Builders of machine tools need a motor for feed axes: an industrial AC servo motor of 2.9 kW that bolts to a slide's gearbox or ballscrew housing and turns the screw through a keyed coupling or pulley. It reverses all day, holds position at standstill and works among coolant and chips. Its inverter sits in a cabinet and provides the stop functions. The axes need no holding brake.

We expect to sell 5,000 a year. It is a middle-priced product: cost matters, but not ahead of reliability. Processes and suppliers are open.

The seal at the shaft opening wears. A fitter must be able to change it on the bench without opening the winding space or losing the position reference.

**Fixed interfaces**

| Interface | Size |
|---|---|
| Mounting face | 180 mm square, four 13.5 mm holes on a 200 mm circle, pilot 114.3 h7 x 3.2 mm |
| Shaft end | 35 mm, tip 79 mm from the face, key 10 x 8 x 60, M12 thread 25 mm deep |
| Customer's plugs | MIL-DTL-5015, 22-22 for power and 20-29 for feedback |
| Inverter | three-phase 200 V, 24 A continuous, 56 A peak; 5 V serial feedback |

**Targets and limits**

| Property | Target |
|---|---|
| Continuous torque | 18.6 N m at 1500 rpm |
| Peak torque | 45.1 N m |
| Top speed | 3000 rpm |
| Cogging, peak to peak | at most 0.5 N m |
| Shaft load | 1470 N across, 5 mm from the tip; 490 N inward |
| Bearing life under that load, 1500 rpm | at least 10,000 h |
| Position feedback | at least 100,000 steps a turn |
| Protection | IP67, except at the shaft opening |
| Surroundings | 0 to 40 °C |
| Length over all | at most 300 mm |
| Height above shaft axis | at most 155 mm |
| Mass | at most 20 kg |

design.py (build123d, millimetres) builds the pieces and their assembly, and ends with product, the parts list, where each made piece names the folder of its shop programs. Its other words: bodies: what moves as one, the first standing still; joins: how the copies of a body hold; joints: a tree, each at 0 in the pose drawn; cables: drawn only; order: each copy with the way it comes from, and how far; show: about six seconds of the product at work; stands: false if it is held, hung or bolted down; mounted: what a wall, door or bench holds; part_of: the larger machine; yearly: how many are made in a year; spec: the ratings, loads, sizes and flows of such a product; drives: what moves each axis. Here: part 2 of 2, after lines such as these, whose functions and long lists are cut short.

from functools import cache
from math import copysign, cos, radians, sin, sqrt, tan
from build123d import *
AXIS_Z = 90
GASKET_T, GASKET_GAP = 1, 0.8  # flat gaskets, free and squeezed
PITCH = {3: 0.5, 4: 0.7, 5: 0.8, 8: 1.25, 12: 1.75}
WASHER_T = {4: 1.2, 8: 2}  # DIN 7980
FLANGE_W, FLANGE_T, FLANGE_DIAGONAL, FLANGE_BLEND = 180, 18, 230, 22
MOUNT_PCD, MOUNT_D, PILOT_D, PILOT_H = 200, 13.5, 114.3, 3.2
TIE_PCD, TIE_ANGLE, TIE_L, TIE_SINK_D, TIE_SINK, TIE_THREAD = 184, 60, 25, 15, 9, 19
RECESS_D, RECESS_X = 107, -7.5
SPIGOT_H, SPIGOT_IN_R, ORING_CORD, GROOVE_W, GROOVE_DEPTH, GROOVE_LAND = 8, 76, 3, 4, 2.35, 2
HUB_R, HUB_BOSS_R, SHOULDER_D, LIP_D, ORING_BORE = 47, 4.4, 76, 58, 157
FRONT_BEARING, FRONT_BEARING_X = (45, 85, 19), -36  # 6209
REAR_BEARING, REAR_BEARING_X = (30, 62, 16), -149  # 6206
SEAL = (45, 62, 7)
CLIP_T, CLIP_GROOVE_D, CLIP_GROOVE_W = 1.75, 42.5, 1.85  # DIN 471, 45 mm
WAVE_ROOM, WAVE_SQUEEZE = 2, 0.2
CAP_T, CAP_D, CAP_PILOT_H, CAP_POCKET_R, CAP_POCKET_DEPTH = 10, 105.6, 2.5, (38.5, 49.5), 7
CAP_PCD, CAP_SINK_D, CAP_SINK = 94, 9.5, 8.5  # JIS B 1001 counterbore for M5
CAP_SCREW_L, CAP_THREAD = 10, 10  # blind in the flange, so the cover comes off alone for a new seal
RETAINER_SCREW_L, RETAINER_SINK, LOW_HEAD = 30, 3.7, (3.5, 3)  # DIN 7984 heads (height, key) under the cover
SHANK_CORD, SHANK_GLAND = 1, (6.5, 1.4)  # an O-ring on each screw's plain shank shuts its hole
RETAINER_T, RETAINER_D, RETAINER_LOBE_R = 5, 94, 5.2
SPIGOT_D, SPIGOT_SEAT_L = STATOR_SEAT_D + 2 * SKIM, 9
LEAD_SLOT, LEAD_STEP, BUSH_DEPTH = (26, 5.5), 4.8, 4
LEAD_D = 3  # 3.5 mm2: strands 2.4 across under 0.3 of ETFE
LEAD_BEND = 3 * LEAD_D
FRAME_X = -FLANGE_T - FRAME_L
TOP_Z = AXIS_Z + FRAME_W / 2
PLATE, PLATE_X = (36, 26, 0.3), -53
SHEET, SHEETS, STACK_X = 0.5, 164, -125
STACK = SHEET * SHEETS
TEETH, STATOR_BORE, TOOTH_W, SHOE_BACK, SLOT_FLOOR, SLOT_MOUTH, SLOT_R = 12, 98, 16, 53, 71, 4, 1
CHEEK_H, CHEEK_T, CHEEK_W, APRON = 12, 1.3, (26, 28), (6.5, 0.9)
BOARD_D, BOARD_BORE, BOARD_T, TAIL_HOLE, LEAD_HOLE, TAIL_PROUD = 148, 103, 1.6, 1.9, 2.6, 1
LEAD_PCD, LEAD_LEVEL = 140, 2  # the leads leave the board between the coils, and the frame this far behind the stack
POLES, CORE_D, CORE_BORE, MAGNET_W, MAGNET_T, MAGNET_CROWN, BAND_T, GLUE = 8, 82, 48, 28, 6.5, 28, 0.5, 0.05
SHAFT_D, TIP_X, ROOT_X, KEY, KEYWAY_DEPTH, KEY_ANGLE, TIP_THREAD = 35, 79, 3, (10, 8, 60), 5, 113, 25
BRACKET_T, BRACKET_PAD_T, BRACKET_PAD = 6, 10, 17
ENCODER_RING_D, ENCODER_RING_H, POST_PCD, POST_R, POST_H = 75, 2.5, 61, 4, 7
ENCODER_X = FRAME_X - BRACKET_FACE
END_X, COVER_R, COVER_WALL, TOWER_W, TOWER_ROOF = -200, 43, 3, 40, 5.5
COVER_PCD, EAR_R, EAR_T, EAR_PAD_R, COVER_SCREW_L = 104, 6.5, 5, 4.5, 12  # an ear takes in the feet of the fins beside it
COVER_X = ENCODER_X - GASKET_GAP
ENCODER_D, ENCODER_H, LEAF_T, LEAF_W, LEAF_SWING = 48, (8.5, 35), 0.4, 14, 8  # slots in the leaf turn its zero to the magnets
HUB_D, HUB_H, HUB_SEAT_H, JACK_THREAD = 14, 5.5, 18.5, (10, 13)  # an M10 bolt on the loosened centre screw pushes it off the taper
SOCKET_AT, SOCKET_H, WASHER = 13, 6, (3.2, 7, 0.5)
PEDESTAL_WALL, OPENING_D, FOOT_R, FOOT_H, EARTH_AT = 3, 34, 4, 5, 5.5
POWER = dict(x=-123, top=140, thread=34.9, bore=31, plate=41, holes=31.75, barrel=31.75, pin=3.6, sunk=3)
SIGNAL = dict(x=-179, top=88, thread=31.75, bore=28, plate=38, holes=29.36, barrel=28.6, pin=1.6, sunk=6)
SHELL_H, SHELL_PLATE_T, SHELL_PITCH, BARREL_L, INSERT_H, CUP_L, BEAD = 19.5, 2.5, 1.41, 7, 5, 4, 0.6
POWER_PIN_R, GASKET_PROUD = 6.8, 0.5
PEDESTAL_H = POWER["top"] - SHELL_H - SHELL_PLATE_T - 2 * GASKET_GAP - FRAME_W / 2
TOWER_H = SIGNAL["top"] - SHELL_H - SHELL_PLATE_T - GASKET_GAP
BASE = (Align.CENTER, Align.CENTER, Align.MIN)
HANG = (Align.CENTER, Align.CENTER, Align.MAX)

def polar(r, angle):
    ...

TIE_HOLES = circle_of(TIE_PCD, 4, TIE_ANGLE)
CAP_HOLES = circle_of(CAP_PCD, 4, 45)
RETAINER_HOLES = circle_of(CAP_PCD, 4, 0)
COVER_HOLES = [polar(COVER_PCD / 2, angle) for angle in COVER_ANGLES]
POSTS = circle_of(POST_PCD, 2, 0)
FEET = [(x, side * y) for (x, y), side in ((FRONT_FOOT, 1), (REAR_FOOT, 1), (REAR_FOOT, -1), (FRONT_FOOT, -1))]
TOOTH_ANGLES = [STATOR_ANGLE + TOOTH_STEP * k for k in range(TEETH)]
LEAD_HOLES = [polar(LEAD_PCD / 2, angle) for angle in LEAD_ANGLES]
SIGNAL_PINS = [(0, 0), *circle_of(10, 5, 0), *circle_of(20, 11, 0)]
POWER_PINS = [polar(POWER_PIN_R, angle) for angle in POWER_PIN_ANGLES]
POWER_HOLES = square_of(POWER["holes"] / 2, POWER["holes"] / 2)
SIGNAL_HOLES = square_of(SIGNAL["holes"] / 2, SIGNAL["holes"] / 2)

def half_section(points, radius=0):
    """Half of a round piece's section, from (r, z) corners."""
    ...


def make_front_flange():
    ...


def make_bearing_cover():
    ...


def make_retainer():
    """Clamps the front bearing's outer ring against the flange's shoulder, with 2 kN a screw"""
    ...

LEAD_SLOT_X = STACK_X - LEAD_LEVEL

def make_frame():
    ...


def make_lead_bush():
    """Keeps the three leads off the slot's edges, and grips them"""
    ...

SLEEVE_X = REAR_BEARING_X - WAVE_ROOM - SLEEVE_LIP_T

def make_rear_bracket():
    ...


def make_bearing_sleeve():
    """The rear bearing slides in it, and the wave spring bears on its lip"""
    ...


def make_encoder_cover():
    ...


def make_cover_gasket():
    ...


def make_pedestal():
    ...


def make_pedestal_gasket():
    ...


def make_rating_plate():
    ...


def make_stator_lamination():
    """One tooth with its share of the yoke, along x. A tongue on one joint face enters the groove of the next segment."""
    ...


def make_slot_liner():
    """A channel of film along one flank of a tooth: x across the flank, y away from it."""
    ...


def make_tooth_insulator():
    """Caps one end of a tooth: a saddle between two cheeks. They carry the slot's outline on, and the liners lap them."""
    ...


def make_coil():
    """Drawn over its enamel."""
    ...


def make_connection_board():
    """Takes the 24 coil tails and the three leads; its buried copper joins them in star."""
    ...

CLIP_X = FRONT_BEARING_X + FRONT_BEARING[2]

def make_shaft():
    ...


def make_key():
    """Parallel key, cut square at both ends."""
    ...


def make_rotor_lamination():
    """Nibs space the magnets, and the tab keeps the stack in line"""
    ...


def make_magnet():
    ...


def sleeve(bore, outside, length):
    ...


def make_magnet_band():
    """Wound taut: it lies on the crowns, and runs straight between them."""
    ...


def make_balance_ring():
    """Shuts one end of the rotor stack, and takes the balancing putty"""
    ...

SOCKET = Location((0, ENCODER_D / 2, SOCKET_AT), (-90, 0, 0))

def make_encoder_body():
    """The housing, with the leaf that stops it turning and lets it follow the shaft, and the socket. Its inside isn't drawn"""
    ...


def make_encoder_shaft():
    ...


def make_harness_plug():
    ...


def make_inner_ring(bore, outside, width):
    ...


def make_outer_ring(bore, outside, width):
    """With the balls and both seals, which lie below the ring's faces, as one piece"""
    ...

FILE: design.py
@cache
def make_lip_seal():
    r0, r1, w = SEAL[0] / 2, SEAL[1] / 2, SEAL[2]
    with BuildPart() as part:
        revolve(half_section([(r1, 0), (r1, w), (r1 - 2, w), (r1 - 2, 1.8), (r0 + 2.2, 1.8), (r0 + 2.6, w - 1), (r0 + 1, w - 1),
                              (r0 - 0.25, w - 2.2), (r0 + 0.8, 1.5), (r0 + 0.8, 0)]), Axis.Z)
    return part.part


@cache
def make_circlip():
    r = CLIP_GROOVE_D / 2
    with BuildPart() as part:
        with BuildSketch():
            with Locations((-1, 0)):
                Circle(r + 3.7)
            with Locations((r + 3, 0)):
                RectangleRounded(6.8, 14, 2)
            Circle(r, mode=Mode.SUBTRACT)
            with Locations((r + 3, 0)):
                Rectangle(10, 3, mode=Mode.SUBTRACT)
                with Locations((0.4, 4.2), (0.4, -4.2)):
                    Circle(1.25, mode=Mode.SUBTRACT)
        extrude(amount=CLIP_T)
    return part.part


@cache
def make_wave_spring():
    outer, inner, t = REAR_BEARING[1] / 2 - 0.5, REAR_BEARING[1] / 2 - 4.5, 0.6
    swing = (WAVE_ROOM + WAVE_SQUEEZE - t) / 2
    rims = [Edge.make_spline([(*polar(r, a), z + swing * cos(radians(4 * a))) for a in range(0, 360, 10)], periodic=True, parameters=list(range(37)))
            for r, z in ((inner, -t / 2), (outer, -t / 2), (outer, t / 2), (inner, t / 2))]
    with BuildPart() as part:
        add(Solid(Shell([Face.make_surface_from_curves(a, b) for a, b in zip(rims, rims[1:] + rims[:1])])))
    return part.part


@cache
def make_oring(bore, cord):
    with BuildPart() as part:
        Torus((bore + cord) / 2, cord / 2)
    return part.part


def receptacle_plate(size, proud=0, corner=3.5):
    with BuildSketch() as sketch:
        RectangleRounded(size["plate"] + 2 * proud, size["plate"] + 2 * proud, corner)
        with GridLocations(size["holes"], size["holes"], 2, 2):
            Circle(1.6, mode=Mode.SUBTRACT)
    return sketch.sketch


def make_shell(size):
    r, top = size["thread"] / 2, SHELL_PLATE_T + SHELL_H
    crests = [p for k in range(10) for p in ((r - 0.6, top - 1.4 - k * SHELL_PITCH), (r, top - 1.4 - (k + 0.4) * SHELL_PITCH),
                                             (r, top - 1.4 - (k + 0.6) * SHELL_PITCH))]
    with BuildPart() as part:
        extrude(receptacle_plate(size), SHELL_PLATE_T)
        revolve(half_section([(0, top), (r - 1, top), *crests, (r - 0.7, crests[-1][1] - 0.6), (r - 0.7, 1), (size["barrel"] / 2, 1),
                              (size["barrel"] / 2, -BARREL_L), (0, -BARREL_L)]), Axis.Z)
        Hole(size["barrel"] / 2 - 1.5)
        Cylinder(size["barrel"] / 2 - 1.5 + BEAD, 2, mode=Mode.SUBTRACT)
        with Locations((0, 0, INSERT_H)):
            Cylinder(size["bore"] / 2, SHELL_H, align=BASE, mode=Mode.SUBTRACT)
            with Locations((-size["bore"] / 2 + 0.3, 0)):  # the key that turns the plug the right way
                Box(1.6, 2.4, top - INSERT_H - 1.5, align=BASE)
    return part.part


def make_insert(size, pins):
    """A bead holds it in the shell, and a bead on each contact holds that in it"""
    with BuildPart() as part:
        with Locations((0, 0, -BARREL_L)):
            Cylinder(size["barrel"] / 2 - 1.5, BARREL_L + INSERT_H, align=BASE)
        Cylinder(size["barrel"] / 2 - 1.5 + BEAD, 2)
        with Locations(pins):
            Hole(size["pin"] / 2)
            Cylinder(size["pin"] / 2 + BEAD, 2, mode=Mode.SUBTRACT)
    return part.part


def make_contact(size):
    r = size["pin"] / 2
    with BuildPart() as part:
        with Locations((0, 0, -BARREL_L - CUP_L)):
            Cylinder(r, BARREL_L + CUP_L + SHELL_PLATE_T + SHELL_H - size["sunk"], align=BASE)
            fillet(part.edges().sort_by(Axis.Z)[-1], 0.9 * r)
            Cylinder(0.7 * r, CUP_L - 0.5, align=BASE, mode=Mode.SUBTRACT)
        Cylinder(r + BEAD, 2)
    return part.part


def make_receptacle_gasket(size):
    """Its square corners stand out under the round ones of the plate."""
    with BuildPart() as part:
        extrude(receptacle_plate(size, GASKET_PROUD, 0.3), GASKET_T)
        Hole(size["barrel"] / 2 + 0.2)
    return part.part


TERMINAL_T, TERMINAL_L, TERMINAL_R = 0.8, 9.5, 2.2


@cache
def make_earth_terminal():
    with BuildPart() as part:
        with BuildSketch():
            Circle(4)
            Rectangle(TERMINAL_L - 3, 3, align=(Align.MIN, Align.CENTER))
            Circle(4.3 / 2, mode=Mode.SUBTRACT)
        extrude(amount=TERMINAL_T)
        with BuildSketch(Plane.YZ.offset(TERMINAL_L)):
            with Locations((0, TERMINAL_R)):
                Circle(TERMINAL_R)
                Circle(TERMINAL_R - 0.7, mode=Mode.SUBTRACT)
        extrude(amount=-5)
    return part.part


@cache
def make_spring_washer(d):
    return sleeve(d + 0.1, {4: 7, 8: 12.7}[d], WASHER_T[d])


@cache
def make_washer():
    return sleeve(*WASHER)


@cache
def make_cap_screw(d, length, low=None):
    head, key = {4: (7, 3), 5: (8.5, 4), 8: (13, 6)}[d]
    (high, key), tip = low or (d, key), min(0.12 * d, 0.6)
    with BuildPart() as part:
        revolve(half_section([(0, -length), (d / 2 - tip, -length), (d / 2, tip - length), (d / 2, 0), (head / 2, 0), (head / 2, 0.9 * high),
                              (0.45 * head, high), (0, high)]), Axis.Z)
        with BuildSketch(Plane.XY.offset(high)):
            RegularPolygon(key / 2, 6, major_radius=False)
        extrude(amount=-0.55 * high, mode=Mode.SUBTRACT)
    return part.part


@cache
def make_pan_screw(d, length):
    head, high = {3: (5.6, 2.4), 4: (8, 3.1)}[d]
    with BuildPart() as part:
        Cylinder(head / 2, high, align=BASE)
        fillet(part.edges().sort_by(Axis.Z)[-1], 0.55 * high)
        Cylinder(d / 2, length, align=HANG)
        chamfer(part.edges().sort_by(Axis.Z)[0], 0.12 * d)
        with BuildSketch(Plane.XY.offset(high)):
            Rectangle(d, 0.22 * d)
            Rectangle(0.22 * d, d)
        extrude(amount=-0.6 * high, mode=Mode.SUBTRACT)
    return part.part


# ---------------------------------------------------------------- places

def at(x, angle=0):
    """On the axis at station x, with z toward the shaft's tip."""
    return Location(Plane((x, 0, AXIS_Z), x_dir=(0, 1, 0), z_dir=(1, 0, 0))) * Rot(Z=angle)


def behind(x):
    """On the axis at station x, with z toward the rear."""
    return at(x) * Rot(Y=180)


def spread(place, points, z=0):
    return [place * Pos(x, y, z) for x, y in points]


TEETH_AT = [at(STACK_X + STACK / 2, angle) for angle in TOOTH_ANGLES]
TOOTH_SIDES = [tooth * Rot(X=flip) for tooth in TEETH_AT for flip in (0, 180)]
LINER_AT = [tooth * Pos((SHOE_BACK + SLOT_FLOOR) / 2, TOOTH_W / 2) for tooth in TOOTH_SIDES]
ENCODER = behind(ENCODER_X)
RETAINER_SEAT = at(RECESS_X - RETAINER_SINK)
PEDESTAL = Pos(POWER["x"], 0, TOP_Z + GASKET_GAP)
POWER_AT = PEDESTAL * Pos(Z=PEDESTAL_H + GASKET_GAP)
SIGNAL_PLACE = Pos(SIGNAL["x"], 0, AXIS_Z + TOWER_H + GASKET_GAP)
EARTH = Pos(POWER["x"] + EARTH_AT, 0, TOP_Z)
UNDER = Pos(Z=-(GASKET_T + GASKET_GAP) / 2)  # a gasket, below the face that squeezes it
ORING_AT = GROOVE_LAND + GROOVE_W / 2
ORING_SEAT_D = SPIGOT_D - 2 * GROOVE_DEPTH  # a spigot's O-ring is stretched by half a per cent onto its groove's floor

if __name__ == "__main__":
    power_contact, signal_contact = make_contact(POWER), make_contact(SIGNAL)
    assembly = Compound(children=[
        at(FRAME_X) * make_frame(),  # Frame-1
        at(0) * make_front_flange(),  # Front flange-1
        at(RECESS_X) * make_bearing_cover(),  # Bearing cover-1
        at(FRONT_BEARING_X - RETAINER_T) * make_retainer(),  # Bearing retainer-1
        at(FRAME_X) * make_rear_bracket(),  # Rear bracket-1
        at(SLEEVE_X) * make_bearing_sleeve(),  # Bearing sleeve-1
        behind(COVER_X) * make_encoder_cover(),  # Encoder cover-1
        behind(COVER_X) * UNDER * make_cover_gasket(),  # Cover gasket-1
        PEDESTAL * make_pedestal(),  # Pedestal-1
        PEDESTAL * UNDER * make_pedestal_gasket(),  # Pedestal gasket-1
        Pos(PLATE_X, 0, TOP_Z) * make_rating_plate(),  # Rating plate-1
        Pos(LEAD_SLOT_X, 0, TOP_Z) * make_lead_bush(),  # Lead bush-1
        *[at(STACK_X + k * SHEET, angle) * make_stator_lamination() for angle in TOOTH_ANGLES for k in range(SHEETS)],  # Stator lamination
        *[place * make_slot_liner() for place in LINER_AT],  # Slot liner
        *[place * Pos(Z=STACK / 2) * make_tooth_insulator() for place in TOOTH_SIDES],  # Tooth insulator
        *[place * make_coil() for place in TEETH_AT],  # Coil
        at(STACK_X - CHEEK_H - BOARD_T) * make_connection_board(),  # Connection board-1
        at(0, KEY_ANGLE) * make_shaft(),  # Shaft-1
        at(TIP_X, KEY_ANGLE) * Pos(X=SHAFT_D / 2 - KEYWAY_DEPTH) * make_key(),  # Key-1
        *[at(STACK_X + STACK - (k + 1) * SHEET, KEY_ANGLE) * make_rotor_lamination() for k in range(SHEETS)],  # Rotor lamination
        *[at(STACK_X, KEY_ANGLE + 360 * k / POLES) * make_magnet() for k in range(POLES)],  # Magnet
        at(STACK_X, KEY_ANGLE) * make_magnet_band(),  # Magnet band-1
        *[place * make_balance_ring() for place in (at(STACK_X + STACK), behind(STACK_X))],  # Balance ring
        at(FRONT_BEARING_X) * make_inner_ring(*FRONT_BEARING),  # Front bearing inner ring-1
        at(FRONT_BEARING_X) * make_outer_ring(*FRONT_BEARING),  # Front bearing outer ring-1
        at(REAR_BEARING_X) * make_inner_ring(*REAR_BEARING),  # Rear bearing inner ring-1
        at(REAR_BEARING_X) * make_outer_ring(*REAR_BEARING),  # Rear bearing outer ring-1
        at(CLIP_X) * make_circlip(),  # Circlip-1
        at(RECESS_X - SEAL[2]) * make_lip_seal(),  # Lip seal-1
        at(REAR_BEARING_X - WAVE_ROOM / 2) * make_wave_spring(),  # Wave spring-1
        *[at(x) * make_oring(ORING_SEAT_D, ORING_CORD) for x in (-FLANGE_T - ORING_AT, FRAME_X + ORING_AT)],  # Spigot O-ring
        *[place * make_oring(5, SHANK_CORD) for place in spread(RETAINER_SEAT, RETAINER_HOLES, -SHANK_GLAND[1] / 2)],  # Screw O-ring
        ENCODER * make_encoder_body(),  # Encoder body-1
        ENCODER * make_encoder_shaft(),  # Encoder shaft-1
        ENCODER * SOCKET * Pos(Z=1.5) * make_harness_plug(),  # Harness plug-1
        POWER_AT * make_shell(POWER),  # Power receptacle-1
        POWER_AT * make_insert(POWER, POWER_PINS),  # Power insert-1
        *[place * power_contact for place in spread(POWER_AT, POWER_PINS)],  # Power contact
        POWER_AT * UNDER * make_receptacle_gasket(POWER),  # Power receptacle gasket-1
        SIGNAL_PLACE * make_shell(SIGNAL),  # Encoder receptacle-1
        SIGNAL_PLACE * make_insert(SIGNAL, SIGNAL_PINS),  # Encoder insert-1
        *[place * signal_contact for place in spread(SIGNAL_PLACE, SIGNAL_PINS)],  # Encoder contact
        SIGNAL_PLACE * UNDER * make_receptacle_gasket(SIGNAL),  # Encoder receptacle gasket-1
        EARTH * make_earth_terminal(),  # Earth terminal-1
        EARTH * Pos(Z=TERMINAL_T) * make_spring_washer(4),  # Earth washer-1
        EARTH * Pos(Z=TERMINAL_T + WASHER_T[4]) * make_pan_screw(4, 8),  # Earth screw-1
        *[place * make_cap_screw(8, TIE_L) for place in spread(at(-TIE_SINK), TIE_HOLES)],  # Flange screw
        *[place * make_spring_washer(8) for place in spread(at(FRAME_X - BRACKET_PAD_T), TIE_HOLES, -WASHER_T[8])],  # Spring washer
        *[place * Rot(Y=180) * make_cap_screw(8, TIE_L) for place in spread(at(FRAME_X - BRACKET_PAD_T), TIE_HOLES, -WASHER_T[8])],  # Bracket screw
        *[place * make_cap_screw(5, RETAINER_SCREW_L, LOW_HEAD) for place in spread(RETAINER_SEAT, RETAINER_HOLES)],  # Retainer screw
        *[place * make_cap_screw(5, CAP_SCREW_L) for place in spread(at(RECESS_X), CAP_HOLES, CAP_T - CAP_SINK)],  # Bearing cover screw
        *[place * make_cap_screw(4, COVER_SCREW_L) for place in spread(behind(COVER_X), COVER_HOLES, EAR_T)],  # Cover screw
        *[place * make_cap_screw(4, 12) for place in spread(PEDESTAL, FEET, FOOT_H)],  # Pedestal screw
        *[place * make_pan_screw(3, 8) for place in spread(POWER_AT, POWER_HOLES, SHELL_PLATE_T) + spread(SIGNAL_PLACE, SIGNAL_HOLES, SHELL_PLATE_T)],  # Receptacle screw
        *[place * make_washer() for place in spread(ENCODER, POSTS, POST_H + LEAF_T)],  # Leaf washer
        *[place * make_pan_screw(3, 6) for place in spread(ENCODER, POSTS, POST_H + LEAF_T + WASHER[2])],  # Leaf screw
        ENCODER * Pos(Z=HUB_SEAT_H) * make_cap_screw(4, 12),  # Hub screw-1
    ])


# ---------------------------------------------------------------- wiring

def spot(place, x=0, y=0, z=0):
    return [round(v, 2) for v in (place * Pos(x, y, z)).position]


def wire(d, colour, points):
    return {"d": d, "finish": colour + " plastic", "through": [["housing", list(p), list(way)] for p, way in points]}


UP, DOWN, FRONT, REAR = [0, 0, 1], [0, 0, -1], [1, 0, 0], [-1, 0, 0]
PHASE_COLOURS = ("blue", "white", "red")  # W, V, U

# A lead's way is a row of bends: degrees that it rolls about itself, and degrees that it then bends.
# Each of the four lies in one loop inside the pedestal, so the receptacle lifts 50 mm for soldering.
SERVICE_LOOPS = [[(168, 21), (-160, 97), (111, 92), (-115, 47), (37, 32), (49, 69), (9, 75), (-54, 60), (108, 62)],
                 [(-18, 60), (109, 57), (1, 59), (66, 60), (-96, 81), (7, 77), (44, 83), (-50, 76), (125, 32)],
                 [(-146, 60), (135, 63), (-114, 75), (47, 68), (17, 74), (-5, 76), (96, 41), (-114, 31)],
                 [(179, 69), (6, 67), (16, 46), (81, 77), (-118, 70), (-32, 79), (6, 82), (-65, 45)]]
# An outer lead bends out between two coils and runs round the free ring.
LEAD_WAY = [(-172, 46), (34, 47), (63, 45), (-89, 32), (171, 59), (116, 45), (-19, 44)]


def laid(place, bends, end):
    """From a place, along its z, through the bends; the last one rises to the end."""
    places = [place]
    for roll, angle in bends[:-1]:
        places.append(places[-1] * Rot(Z=roll) * Pos(LEAD_BEND) * Rot(Y=angle) * Pos(-LEAD_BEND))
    return [*((spot(p), [round(v, 3) for v in p.z_axis.direction]) for p in places), (end, UP)]


def service_loop(pin, place):
    """From a place to the pin's solder cup."""
    return laid(place, SERVICE_LOOPS[pin], spot(POWER_AT, *POWER_PINS[pin], -BARREL_L - CUP_L))


def phase_lead(k):
    """From its hole in the connection board through the bush. The middle one takes a single bend."""
    side = 1 - k
    hole, bush = Pos(*spot(at(STACK_X - CHEEK_H), *LEAD_HOLES[k])), Pos(LEAD_SLOT_X, side * LEAD_STEP, TOP_Z)
    if side:
        inside = laid(hole * Rot(Y=90), [(side * roll, angle) for roll, angle in LEAD_WAY], spot(bush, z=-BUSH_DEPTH))
    else:
        inside = [(spot(hole), FRONT), (spot(hole, CHEEK_H - LEAD_LEVEL, 0, CHEEK_H - LEAD_LEVEL), UP)]
    return wire(LEAD_D, PHASE_COLOURS[k], [*inside, *service_loop(2 - k, bush * Pos(Z=GASKET_GAP))])


phase_leads = [phase_lead(k) for k in range(3)]
earth_lead = wire(LEAD_D, "green", service_loop(3, EARTH * Pos(TERMINAL_L, 0, TERMINAL_R) * Rot(Y=90)))
# The harness folds in the tower, so the cover comes 50 mm off before the plug is pulled. Radius, and height from the socket.
FOLD = [(ENCODER_D / 2 + SOCKET_H + 2, 0, UP), (36, 4, REAR), (36, 20, REAR), (39.5, 23.5, UP), (43, 20, FRONT), (43, -2, FRONT),
        (46.5, -5.5, UP), (50, -2, REAR)]
harness = [wire(1.1, colour, [*[(spot(ENCODER, y, r, SOCKET_AT + h), way) for r, h, way in FOLD],
                              (spot(SIGNAL_PLACE, *SIGNAL_PINS[contact], -BARREL_L - CUP_L), UP)])
           for y, contact, colour in zip((-4, -2, 0, 2, 4), (10, 3, 0, 4, 13), ("red", "black", "blue", "white", "green"))]


# ---------------------------------------------------------------- product

def copies(name, count):
    return [f"{name}-{k + 1}" for k in range(count)]


def put(names, way, travel):
    return {"put": [names] if isinstance(names, str) else names, "from": way, "travel": travel}


def made(material, finish, **more):
    return {"material": material, "finish": finish, **more}


def outward(angle):
    return [0, *(round(v, 4) for v in polar(1, angle))]


PAINT, OLIVE = "#3e403e paint", "#454a34 paint"
STATOR_SHEETS, ROTOR_SHEETS = copies("Stator lamination", TEETH * SHEETS), copies("Rotor lamination", SHEETS)
PACKS = [STATOR_SHEETS[k * SHEETS:(k + 1) * SHEETS] for k in range(TEETH)]
LINERS, INSULATORS, COILS, MAGNETS = copies("Slot liner", 2 * TEETH), copies("Tooth insulator", 2 * TEETH), copies("Coil", TEETH), copies("Magnet", POLES)
POWER_UNIT = ["Power receptacle-1", "Power insert-1", *copies("Power contact", len(POWER_PINS))]
SIGNAL_UNIT = ["Encoder receptacle-1", "Encoder insert-1", *copies("Encoder contact", len(SIGNAL_PINS))]
POWER_NAME, SIGNAL_NAME = "MS3102 22-22P waterproof box receptacle, IP67, 4 pins, 46 A 500 V", "MS3102 20-29P waterproof box receptacle, IP67, 17 pins"
FRONT_NAME, REAR_NAME = "ball bearing 6209-2RS, 45 x 85 x 19", "ball bearing 6206-2RS, 30 x 62 x 16"
ENCODER_UNIT = ["Encoder body-1", "Encoder shaft-1"]
ENCODER_NAME = "optical servo encoder, 48 mm, with own bearings and leaf coupling, taper 9 mm 1:10, 17 bit serial RS-485, 5 V 0.5 W, 6000 rpm, to 115 C"

MADE = {
    "Frame": made("aluminium 6063-T6", PAINT),
    "Front flange": made("aluminium A380", PAINT),
    "Bearing cover": made("aluminium A380", "aluminium"),
    "Bearing retainer": made("mild steel S235", "zinc steel"),
    "Rear bracket": made("aluminium A380", PAINT),
    "Bearing sleeve": made("steel C45", "steel"),
    "Encoder cover": made("aluminium A380", PAINT),
    "Cover gasket": made("rubber NBR", "black rubber"),
    "Pedestal": made("aluminium A380", PAINT),
    "Pedestal gasket": made("rubber NBR", "black rubber"),
    "Rating plate": made("PET", "white plastic"),
    "Lead bush": made("rubber NBR", "black rubber"),
    "Stator lamination": made("electrical steel M400-50A", "steel"),
    "Slot liner": made("PET", "#e8e0c4 plastic"),
    "Tooth insulator": made("PBT-GF30 V0", "#d9c98c plastic"),
    "Coil": made("copper", "copper", flexible=True),
    "Shaft": made("steel C45", "steel"),
    "Rotor lamination": made("electrical steel M400-50A", "steel"),
    "Balance ring": made("brass C360", "brass"),
    "Connection board": made("FR4", "green plastic"),
}
BOUGHT = {
    "Key": {"bought": "parallel key DIN 6885 B 10 x 8 x 60", "material": "steel C45", "finish": "steel"},
    "Magnet": {"bought": "NdFeB bread-loaf magnet N38SH, nickel plated", "finish": "nickel", "grams": 104},
    "Magnet band": {"bought": "glass-fibre banding tape with epoxy resin", "finish": "#d8d2a8 plastic", "grams": 22},
    "Front bearing inner ring": {"bought": FRONT_NAME, "finish": "steel", "grams": 150},
    "Front bearing outer ring": {"bought": FRONT_NAME, "finish": "steel", "grams": 280},
    "Rear bearing inner ring": {"bought": REAR_NAME, "finish": "steel", "grams": 70},
    "Rear bearing outer ring": {"bought": REAR_NAME, "finish": "steel", "grams": 130},
    "Circlip": {"bought": "circlip DIN 471 45 x 1.75", "material": "spring steel", "finish": "blackened steel", "flexible": True},
    "Lip seal": {"bought": "radial shaft seal 45 x 62 x 7", "material": "rubber NBR", "finish": "black rubber", "grams": 18},
    "Wave spring": {"bought": "bearing preload wave spring 61 x 53 x 0.6, free height 3.5, 150 N at 2", "material": "spring steel", "finish": "steel", "flexible": True},
    "Spigot O-ring": {"bought": f"ORING {ORING_BORE}x{ORING_CORD}", "material": "rubber NBR"},
    "Screw O-ring": {"bought": f"ORING 5x{SHANK_CORD}", "material": "rubber NBR"},
    "Encoder body": {"bought": ENCODER_NAME, "finish": "aluminium", "grams": 85},
    "Encoder shaft": {"bought": ENCODER_NAME, "material": "stainless steel 303", "finish": "stainless steel", "grams": 25},
    "Harness plug": {"bought": "JST PHR-5 plug with crimp contacts", "material": "PA6", "finish": "white plastic"},
    "Power receptacle": {"bought": POWER_NAME, "material": "aluminium", "finish": OLIVE},
    "Power insert": {"bought": POWER_NAME, "material": "bakelite", "finish": "black plastic"},
    "Power contact": {"bought": POWER_NAME, "material": "brass", "finish": "silver"},
    "Power receptacle gasket": {"bought": "flange gasket MS52000, shell size 22", "material": "rubber CR", "finish": "black rubber"},
    "Encoder receptacle": {"bought": SIGNAL_NAME, "material": "aluminium", "finish": OLIVE},
    "Encoder insert": {"bought": SIGNAL_NAME, "material": "bakelite", "finish": "black plastic"},
    "Encoder contact": {"bought": SIGNAL_NAME, "material": "brass", "finish": "silver"},
    "Encoder receptacle gasket": {"bought": "flange gasket MS52000, shell size 20", "material": "rubber CR", "finish": "black rubber"},
    "Earth terminal": {"bought": "crimp ring terminal M4 for 3.5 mm2", "material": "copper", "finish": "tin"},
    "Earth washer": {"bought": "spring washer DIN 7980 M4", "material": "spring steel", "finish": "zinc steel"},
    "Earth screw": {"bought": "ISO7045 M4x8", "finish": "brass"},
    "Flange screw": {"bought": f"ISO4762 M8x{TIE_L}", "finish": "blackened steel"},
    "Bracket screw": {"bought": f"ISO4762 M8x{TIE_L}", "finish": "blackened steel"},
    "Spring washer": {"bought": "spring washer DIN 7980 M8", "material": "spring steel", "finish": "blackened steel"},
    "Retainer screw": {"bought": f"low-head socket screw DIN 7984 M5x{RETAINER_SCREW_L}", "material": "bolt steel 23MnB4", "finish": "blackened steel",
                       "threads": [{"male": True, "d": 5, "pitch": PITCH[5], "from": [0, 0, 16 - RETAINER_SCREW_L], "to": [0, 0, -RETAINER_SCREW_L]}]},
    "Bearing cover screw": {"bought": f"ISO4762 M5x{CAP_SCREW_L}", "finish": "blackened steel"},
    "Cover screw": {"bought": f"ISO4762 M4x{COVER_SCREW_L}", "finish": "blackened steel"},
    "Pedestal screw": {"bought": "ISO4762 M4x12", "finish": "blackened steel"},
    "Receptacle screw": {"bought": "ISO7045 M3x8", "finish": "brass"},
    "Leaf washer": {"bought": "ISO7089 M3"},
    "Leaf screw": {"bought": "ISO7045 M3x6"},
    "Hub screw": {"bought": "ISO4762 M4x12", "finish": "blackened steel"},
}

LOCKED = [(copies("Flange screw", 4) + copies("Pedestal screw", 4), "Frame-1"), (copies("Retainer screw", 4), "Bearing retainer-1"),
          (copies("Cover screw", 4) + copies("Leaf screw", 2), "Rear bracket-1"), (copies("Receptacle screw", 8)[:4], "Pedestal-1"),
          (copies("Receptacle screw", 8)[4:], "Encoder cover-1"), (copies("Bearing cover screw", 4), "Front flange-1"), (["Hub screw-1"], "Shaft-1")]


def stacked(sheets, way):
    """The die lays each sheet on the last, and their bonding varnish makes them one pack."""
    return [{"put": sheets[:1]}, *[put(sheet, way, 5) for sheet in sheets[1:]]]


def segment_steps(k):
    return [*stacked(PACKS[k], FRONT), put(LINERS[2 * k], outward(TOOTH_ANGLES[k] + 90), 15), put(LINERS[2 * k + 1], outward(TOOTH_ANGLES[k] - 90), 15),
            put(INSULATORS[2 * k], FRONT, 15), put(INSULATORS[2 * k + 1], REAR, 15), {"put": [COILS[k]], "in_place": "wound"}]


# The ring is closed in a band clamp, and is one piece once varnished. An arbor with blades in the slot mouths carries it
# into the frame at 180 C, leads to the slot, and centres it while the epoxy cures. The frame's ends are finished once it is cold.
stator_steps = [{"put": ["@segment 1"]}, *[put(f"@segment {k + 1}", FRONT, 118) for k in range(1, TEETH)], put("Connection board-1", REAR, 10)]
rotor_steps = [
    {"put": ["Shaft-1"]}, put("Balance ring-1", REAR, 138), put("@rotor pack", REAR, 133), put("Balance ring-2", REAR, 55),
    *[put(magnet, outward(KEY_ANGLE + 360 * k / POLES), 15) for k, magnet in enumerate(MAGNETS)],
    {"put": ["Magnet band-1"], "in_place": "wound"},
    put(["Rear bearing inner ring-1", "Rear bearing outer ring-1"], REAR, 45), put("Bearing retainer-1", FRONT, 125),
    put(["Front bearing inner ring-1", "Front bearing outer ring-1"], FRONT, 120), put("Circlip-1", FRONT, 100),
    put("Front flange-1", FRONT, 120), put(copies("Screw O-ring", 4), FRONT, 20), put(copies("Retainer screw", 4), FRONT, 50),
    put("Lip seal-1", FRONT, 100), put("Bearing cover-1", FRONT, 90), put(copies("Bearing cover screw", 4), FRONT, 25), put("Spigot O-ring-1", REAR, 153)]

product = {
    "name": "AC servo motor, 2.9 kW, 180 mm flange",
    "yearly": 5000,
    "pieces": {**{name: {"folder": name.lower().replace(" ", "_"), **piece} for name, piece in MADE.items()}, **BOUGHT},
    "bodies": {
        "housing": ["Frame-1"],
        "rotor": ["Shaft-1", "Key-1", *ROTOR_SHEETS, *MAGNETS, "Magnet band-1", *copies("Balance ring", 2), "Front bearing inner ring-1",
                  "Rear bearing inner ring-1", "Circlip-1", "Encoder shaft-1", "Hub screw-1"]},
    "joins": [
        *[[a, b, "glue"] for pack in [*PACKS, ROTOR_SHEETS] for a, b in zip(pack, pack[1:])],  # bonding varnish on the sheet
        # Epoxy bonds each segment's back to the frame, which shrinks onto the ring and presses its joints shut, steel on steel.
        *[[pack[SHEETS // 2], "Frame-1", "glue"] for pack in PACKS],
        # Varnish, drawn in under vacuum, holds liners, insulators, coils and board.
        *[[liner, PACKS[k // 2][SHEETS // 2], "glue"] for k, liner in enumerate(LINERS)],
        *[[insulator, PACKS[k // 2][k % 2 - 1], "glue"] for k, insulator in enumerate(INSULATORS)],
        *[["Connection board-1", insulator, "glue"] for insulator in INSULATORS[1::2]],
        *[[coil, "Connection board-1", "solder"] for coil in COILS],
        *[[COILS[k // 2], insulator, "glue"] for k, insulator in enumerate(INSULATORS)],
        *[[part, "Shaft-1", "press"] for part in [*ROTOR_SHEETS, *copies("Balance ring", 2), "Front bearing inner ring-1", "Rear bearing inner ring-1", "Key-1"]],
        *[[magnet, other, "glue"] for magnet in MAGNETS for other in (ROTOR_SHEETS[SHEETS // 2], "Magnet band-1")],
        ["Circlip-1", "Shaft-1", "snap"], ["Lip seal-1", "Front flange-1", "press"], ["Rating plate-1", "Frame-1", "glue"],
        ["Bearing sleeve-1", "Rear bracket-1", "press"], ["Lead bush-1", "Frame-1", "press"],
        *[[screw, tapped, "glue"] for screws, tapped in LOCKED for screw in screws],
        ["Harness plug-1", "Encoder body-1", "press"]],
    "joints": [{"name": "shaft", "type": "hinge", "on": "housing", "moves": "rotor", "at": [0, 0, AXIS_Z], "axis": FRONT}],
    "drives": [{"joint": "shaft", "by": [STATOR_SHEETS[SHEETS // 2], "Magnet-1"], "rated": 18.6, "peak": 45.1, "speed": 18000, "brake": False}],
    # Power: three phases, 200 V from the inverter, 24 A rated and 56 A peak, on pins A, B, C of the power receptacle. Each lead (3.5 mm2, ETFE)
    #   is soldered into the connection board, which feeds two strings of two coils and makes the star point.
    #   62 turns a phase at 1.77 mWb a tooth give 0.93 N m/A cold, and 46.5 N m at 56 A with hot magnets. Pin D goes to the earth screw, on a masked spot of the frame.
    # Encoder: 5 V, 100 mA from the inverter, with 0 V, the RS-485 pair and the screen, through the harness to the encoder's socket.
    # No brake, fan or thermistor. Fuses, overload trip and stop circuit are the inverter's: it cuts the three phases.
    #   At standstill its overload trip is set to 17 A steadily, so no phase carries more than 24 A; a heat run must confirm this before release.
    "cables": [*phase_leads, earth_lead, *harness],
    "order": [
        *[{"group": f"segment {k + 1}", "steps": segment_steps(k)} for k in range(TEETH)],
        {"group": "stator", "steps": stator_steps},
        {"group": "rotor pack", "steps": stacked(ROTOR_SHEETS, REAR)},
        {"group": "rotor unit", "steps": rotor_steps},
        {"group": "bracket", "steps": [{"put": ["Rear bracket-1"]}, put("Bearing sleeve-1", FRONT, 25), put("Spigot O-ring-2", FRONT, 20),
                                       put("Wave spring-1", FRONT, 25)]},
        {"put": ["Frame-1"]}, put("@stator", FRONT, 128), put("Lead bush-1", UP, 10),
        put("@rotor unit", FRONT, 158), put(copies("Flange screw", 4), FRONT, 40),
        put("@bracket", REAR, 45), put(copies("Spring washer", 4), REAR, 10), put(copies("Bracket screw", 4), REAR, 35),
        put("Earth terminal-1", UP, 10), put("Earth washer-1", UP, 10), put("Earth screw-1", UP, 15), put("Pedestal gasket-1", UP, 10), put("Pedestal-1", UP, 15),
        put(copies("Pedestal screw", 4), UP, 40), put("Power receptacle gasket-1", UP, 5), put(POWER_UNIT, UP, 20),
        put(copies("Receptacle screw", 8)[:4], UP, 30),
        put(ENCODER_UNIT, REAR, 20), put("Hub screw-1", REAR, 35), put(copies("Leaf washer", 2), REAR, 35), put(copies("Leaf screw", 2), REAR, 35),
        put("Harness plug-1", UP, 12), put("Cover gasket-1", REAR, 40), put("Encoder cover-1", REAR, 40), put(copies("Cover screw", 4), REAR, 55),
        put("Encoder receptacle gasket-1", UP, 5), put(SIGNAL_UNIT, UP, 20), put(copies("Receptacle screw", 8)[4:], UP, 30),
        put("Rating plate-1", UP, 10), put("Key-1", outward(KEY_ANGLE), 15)],
    "show": [{"move": {"shaft": 90}, "seconds": 0.8}, {"move": {"shaft": -90}, "seconds": 1.2},
             {"move": {"shaft": 1080}, "seconds": 2.5, "steady": True}, {"move": {"shaft": 720}, "seconds": 1.5}],
    "part_of": "machine tool feed axis", "stands": False, "mounted": ["Front flange-1"],
    # IP67, except at the shaft opening: O-rings shut both spigots and the retainer screws, gaskets the pedestal, the cover and both receptacles.
    "spec": {"grams": 19310, "size": [TIP_X - END_X, FLANGE_W, AXIS_Z + POWER["top"]], "volts": 200, "watts": 2900, "ip": 67,
             "mates": [["Front flange-1", f"PCD {MOUNT_PCD}"], ["Shaft-1", "M12"]],
             "loads": [{"on": "Shaft-1", "newtons": 1470, "way": DOWN, "at": [TIP_X - 5, 0, AXIS_Z]},
                       {"on": "Shaft-1", "newtons": 490, "way": REAR, "at": [TIP_X, 0, AXIS_Z]}, {"joint": "shaft", "newton_metres": 45.1}]},
}
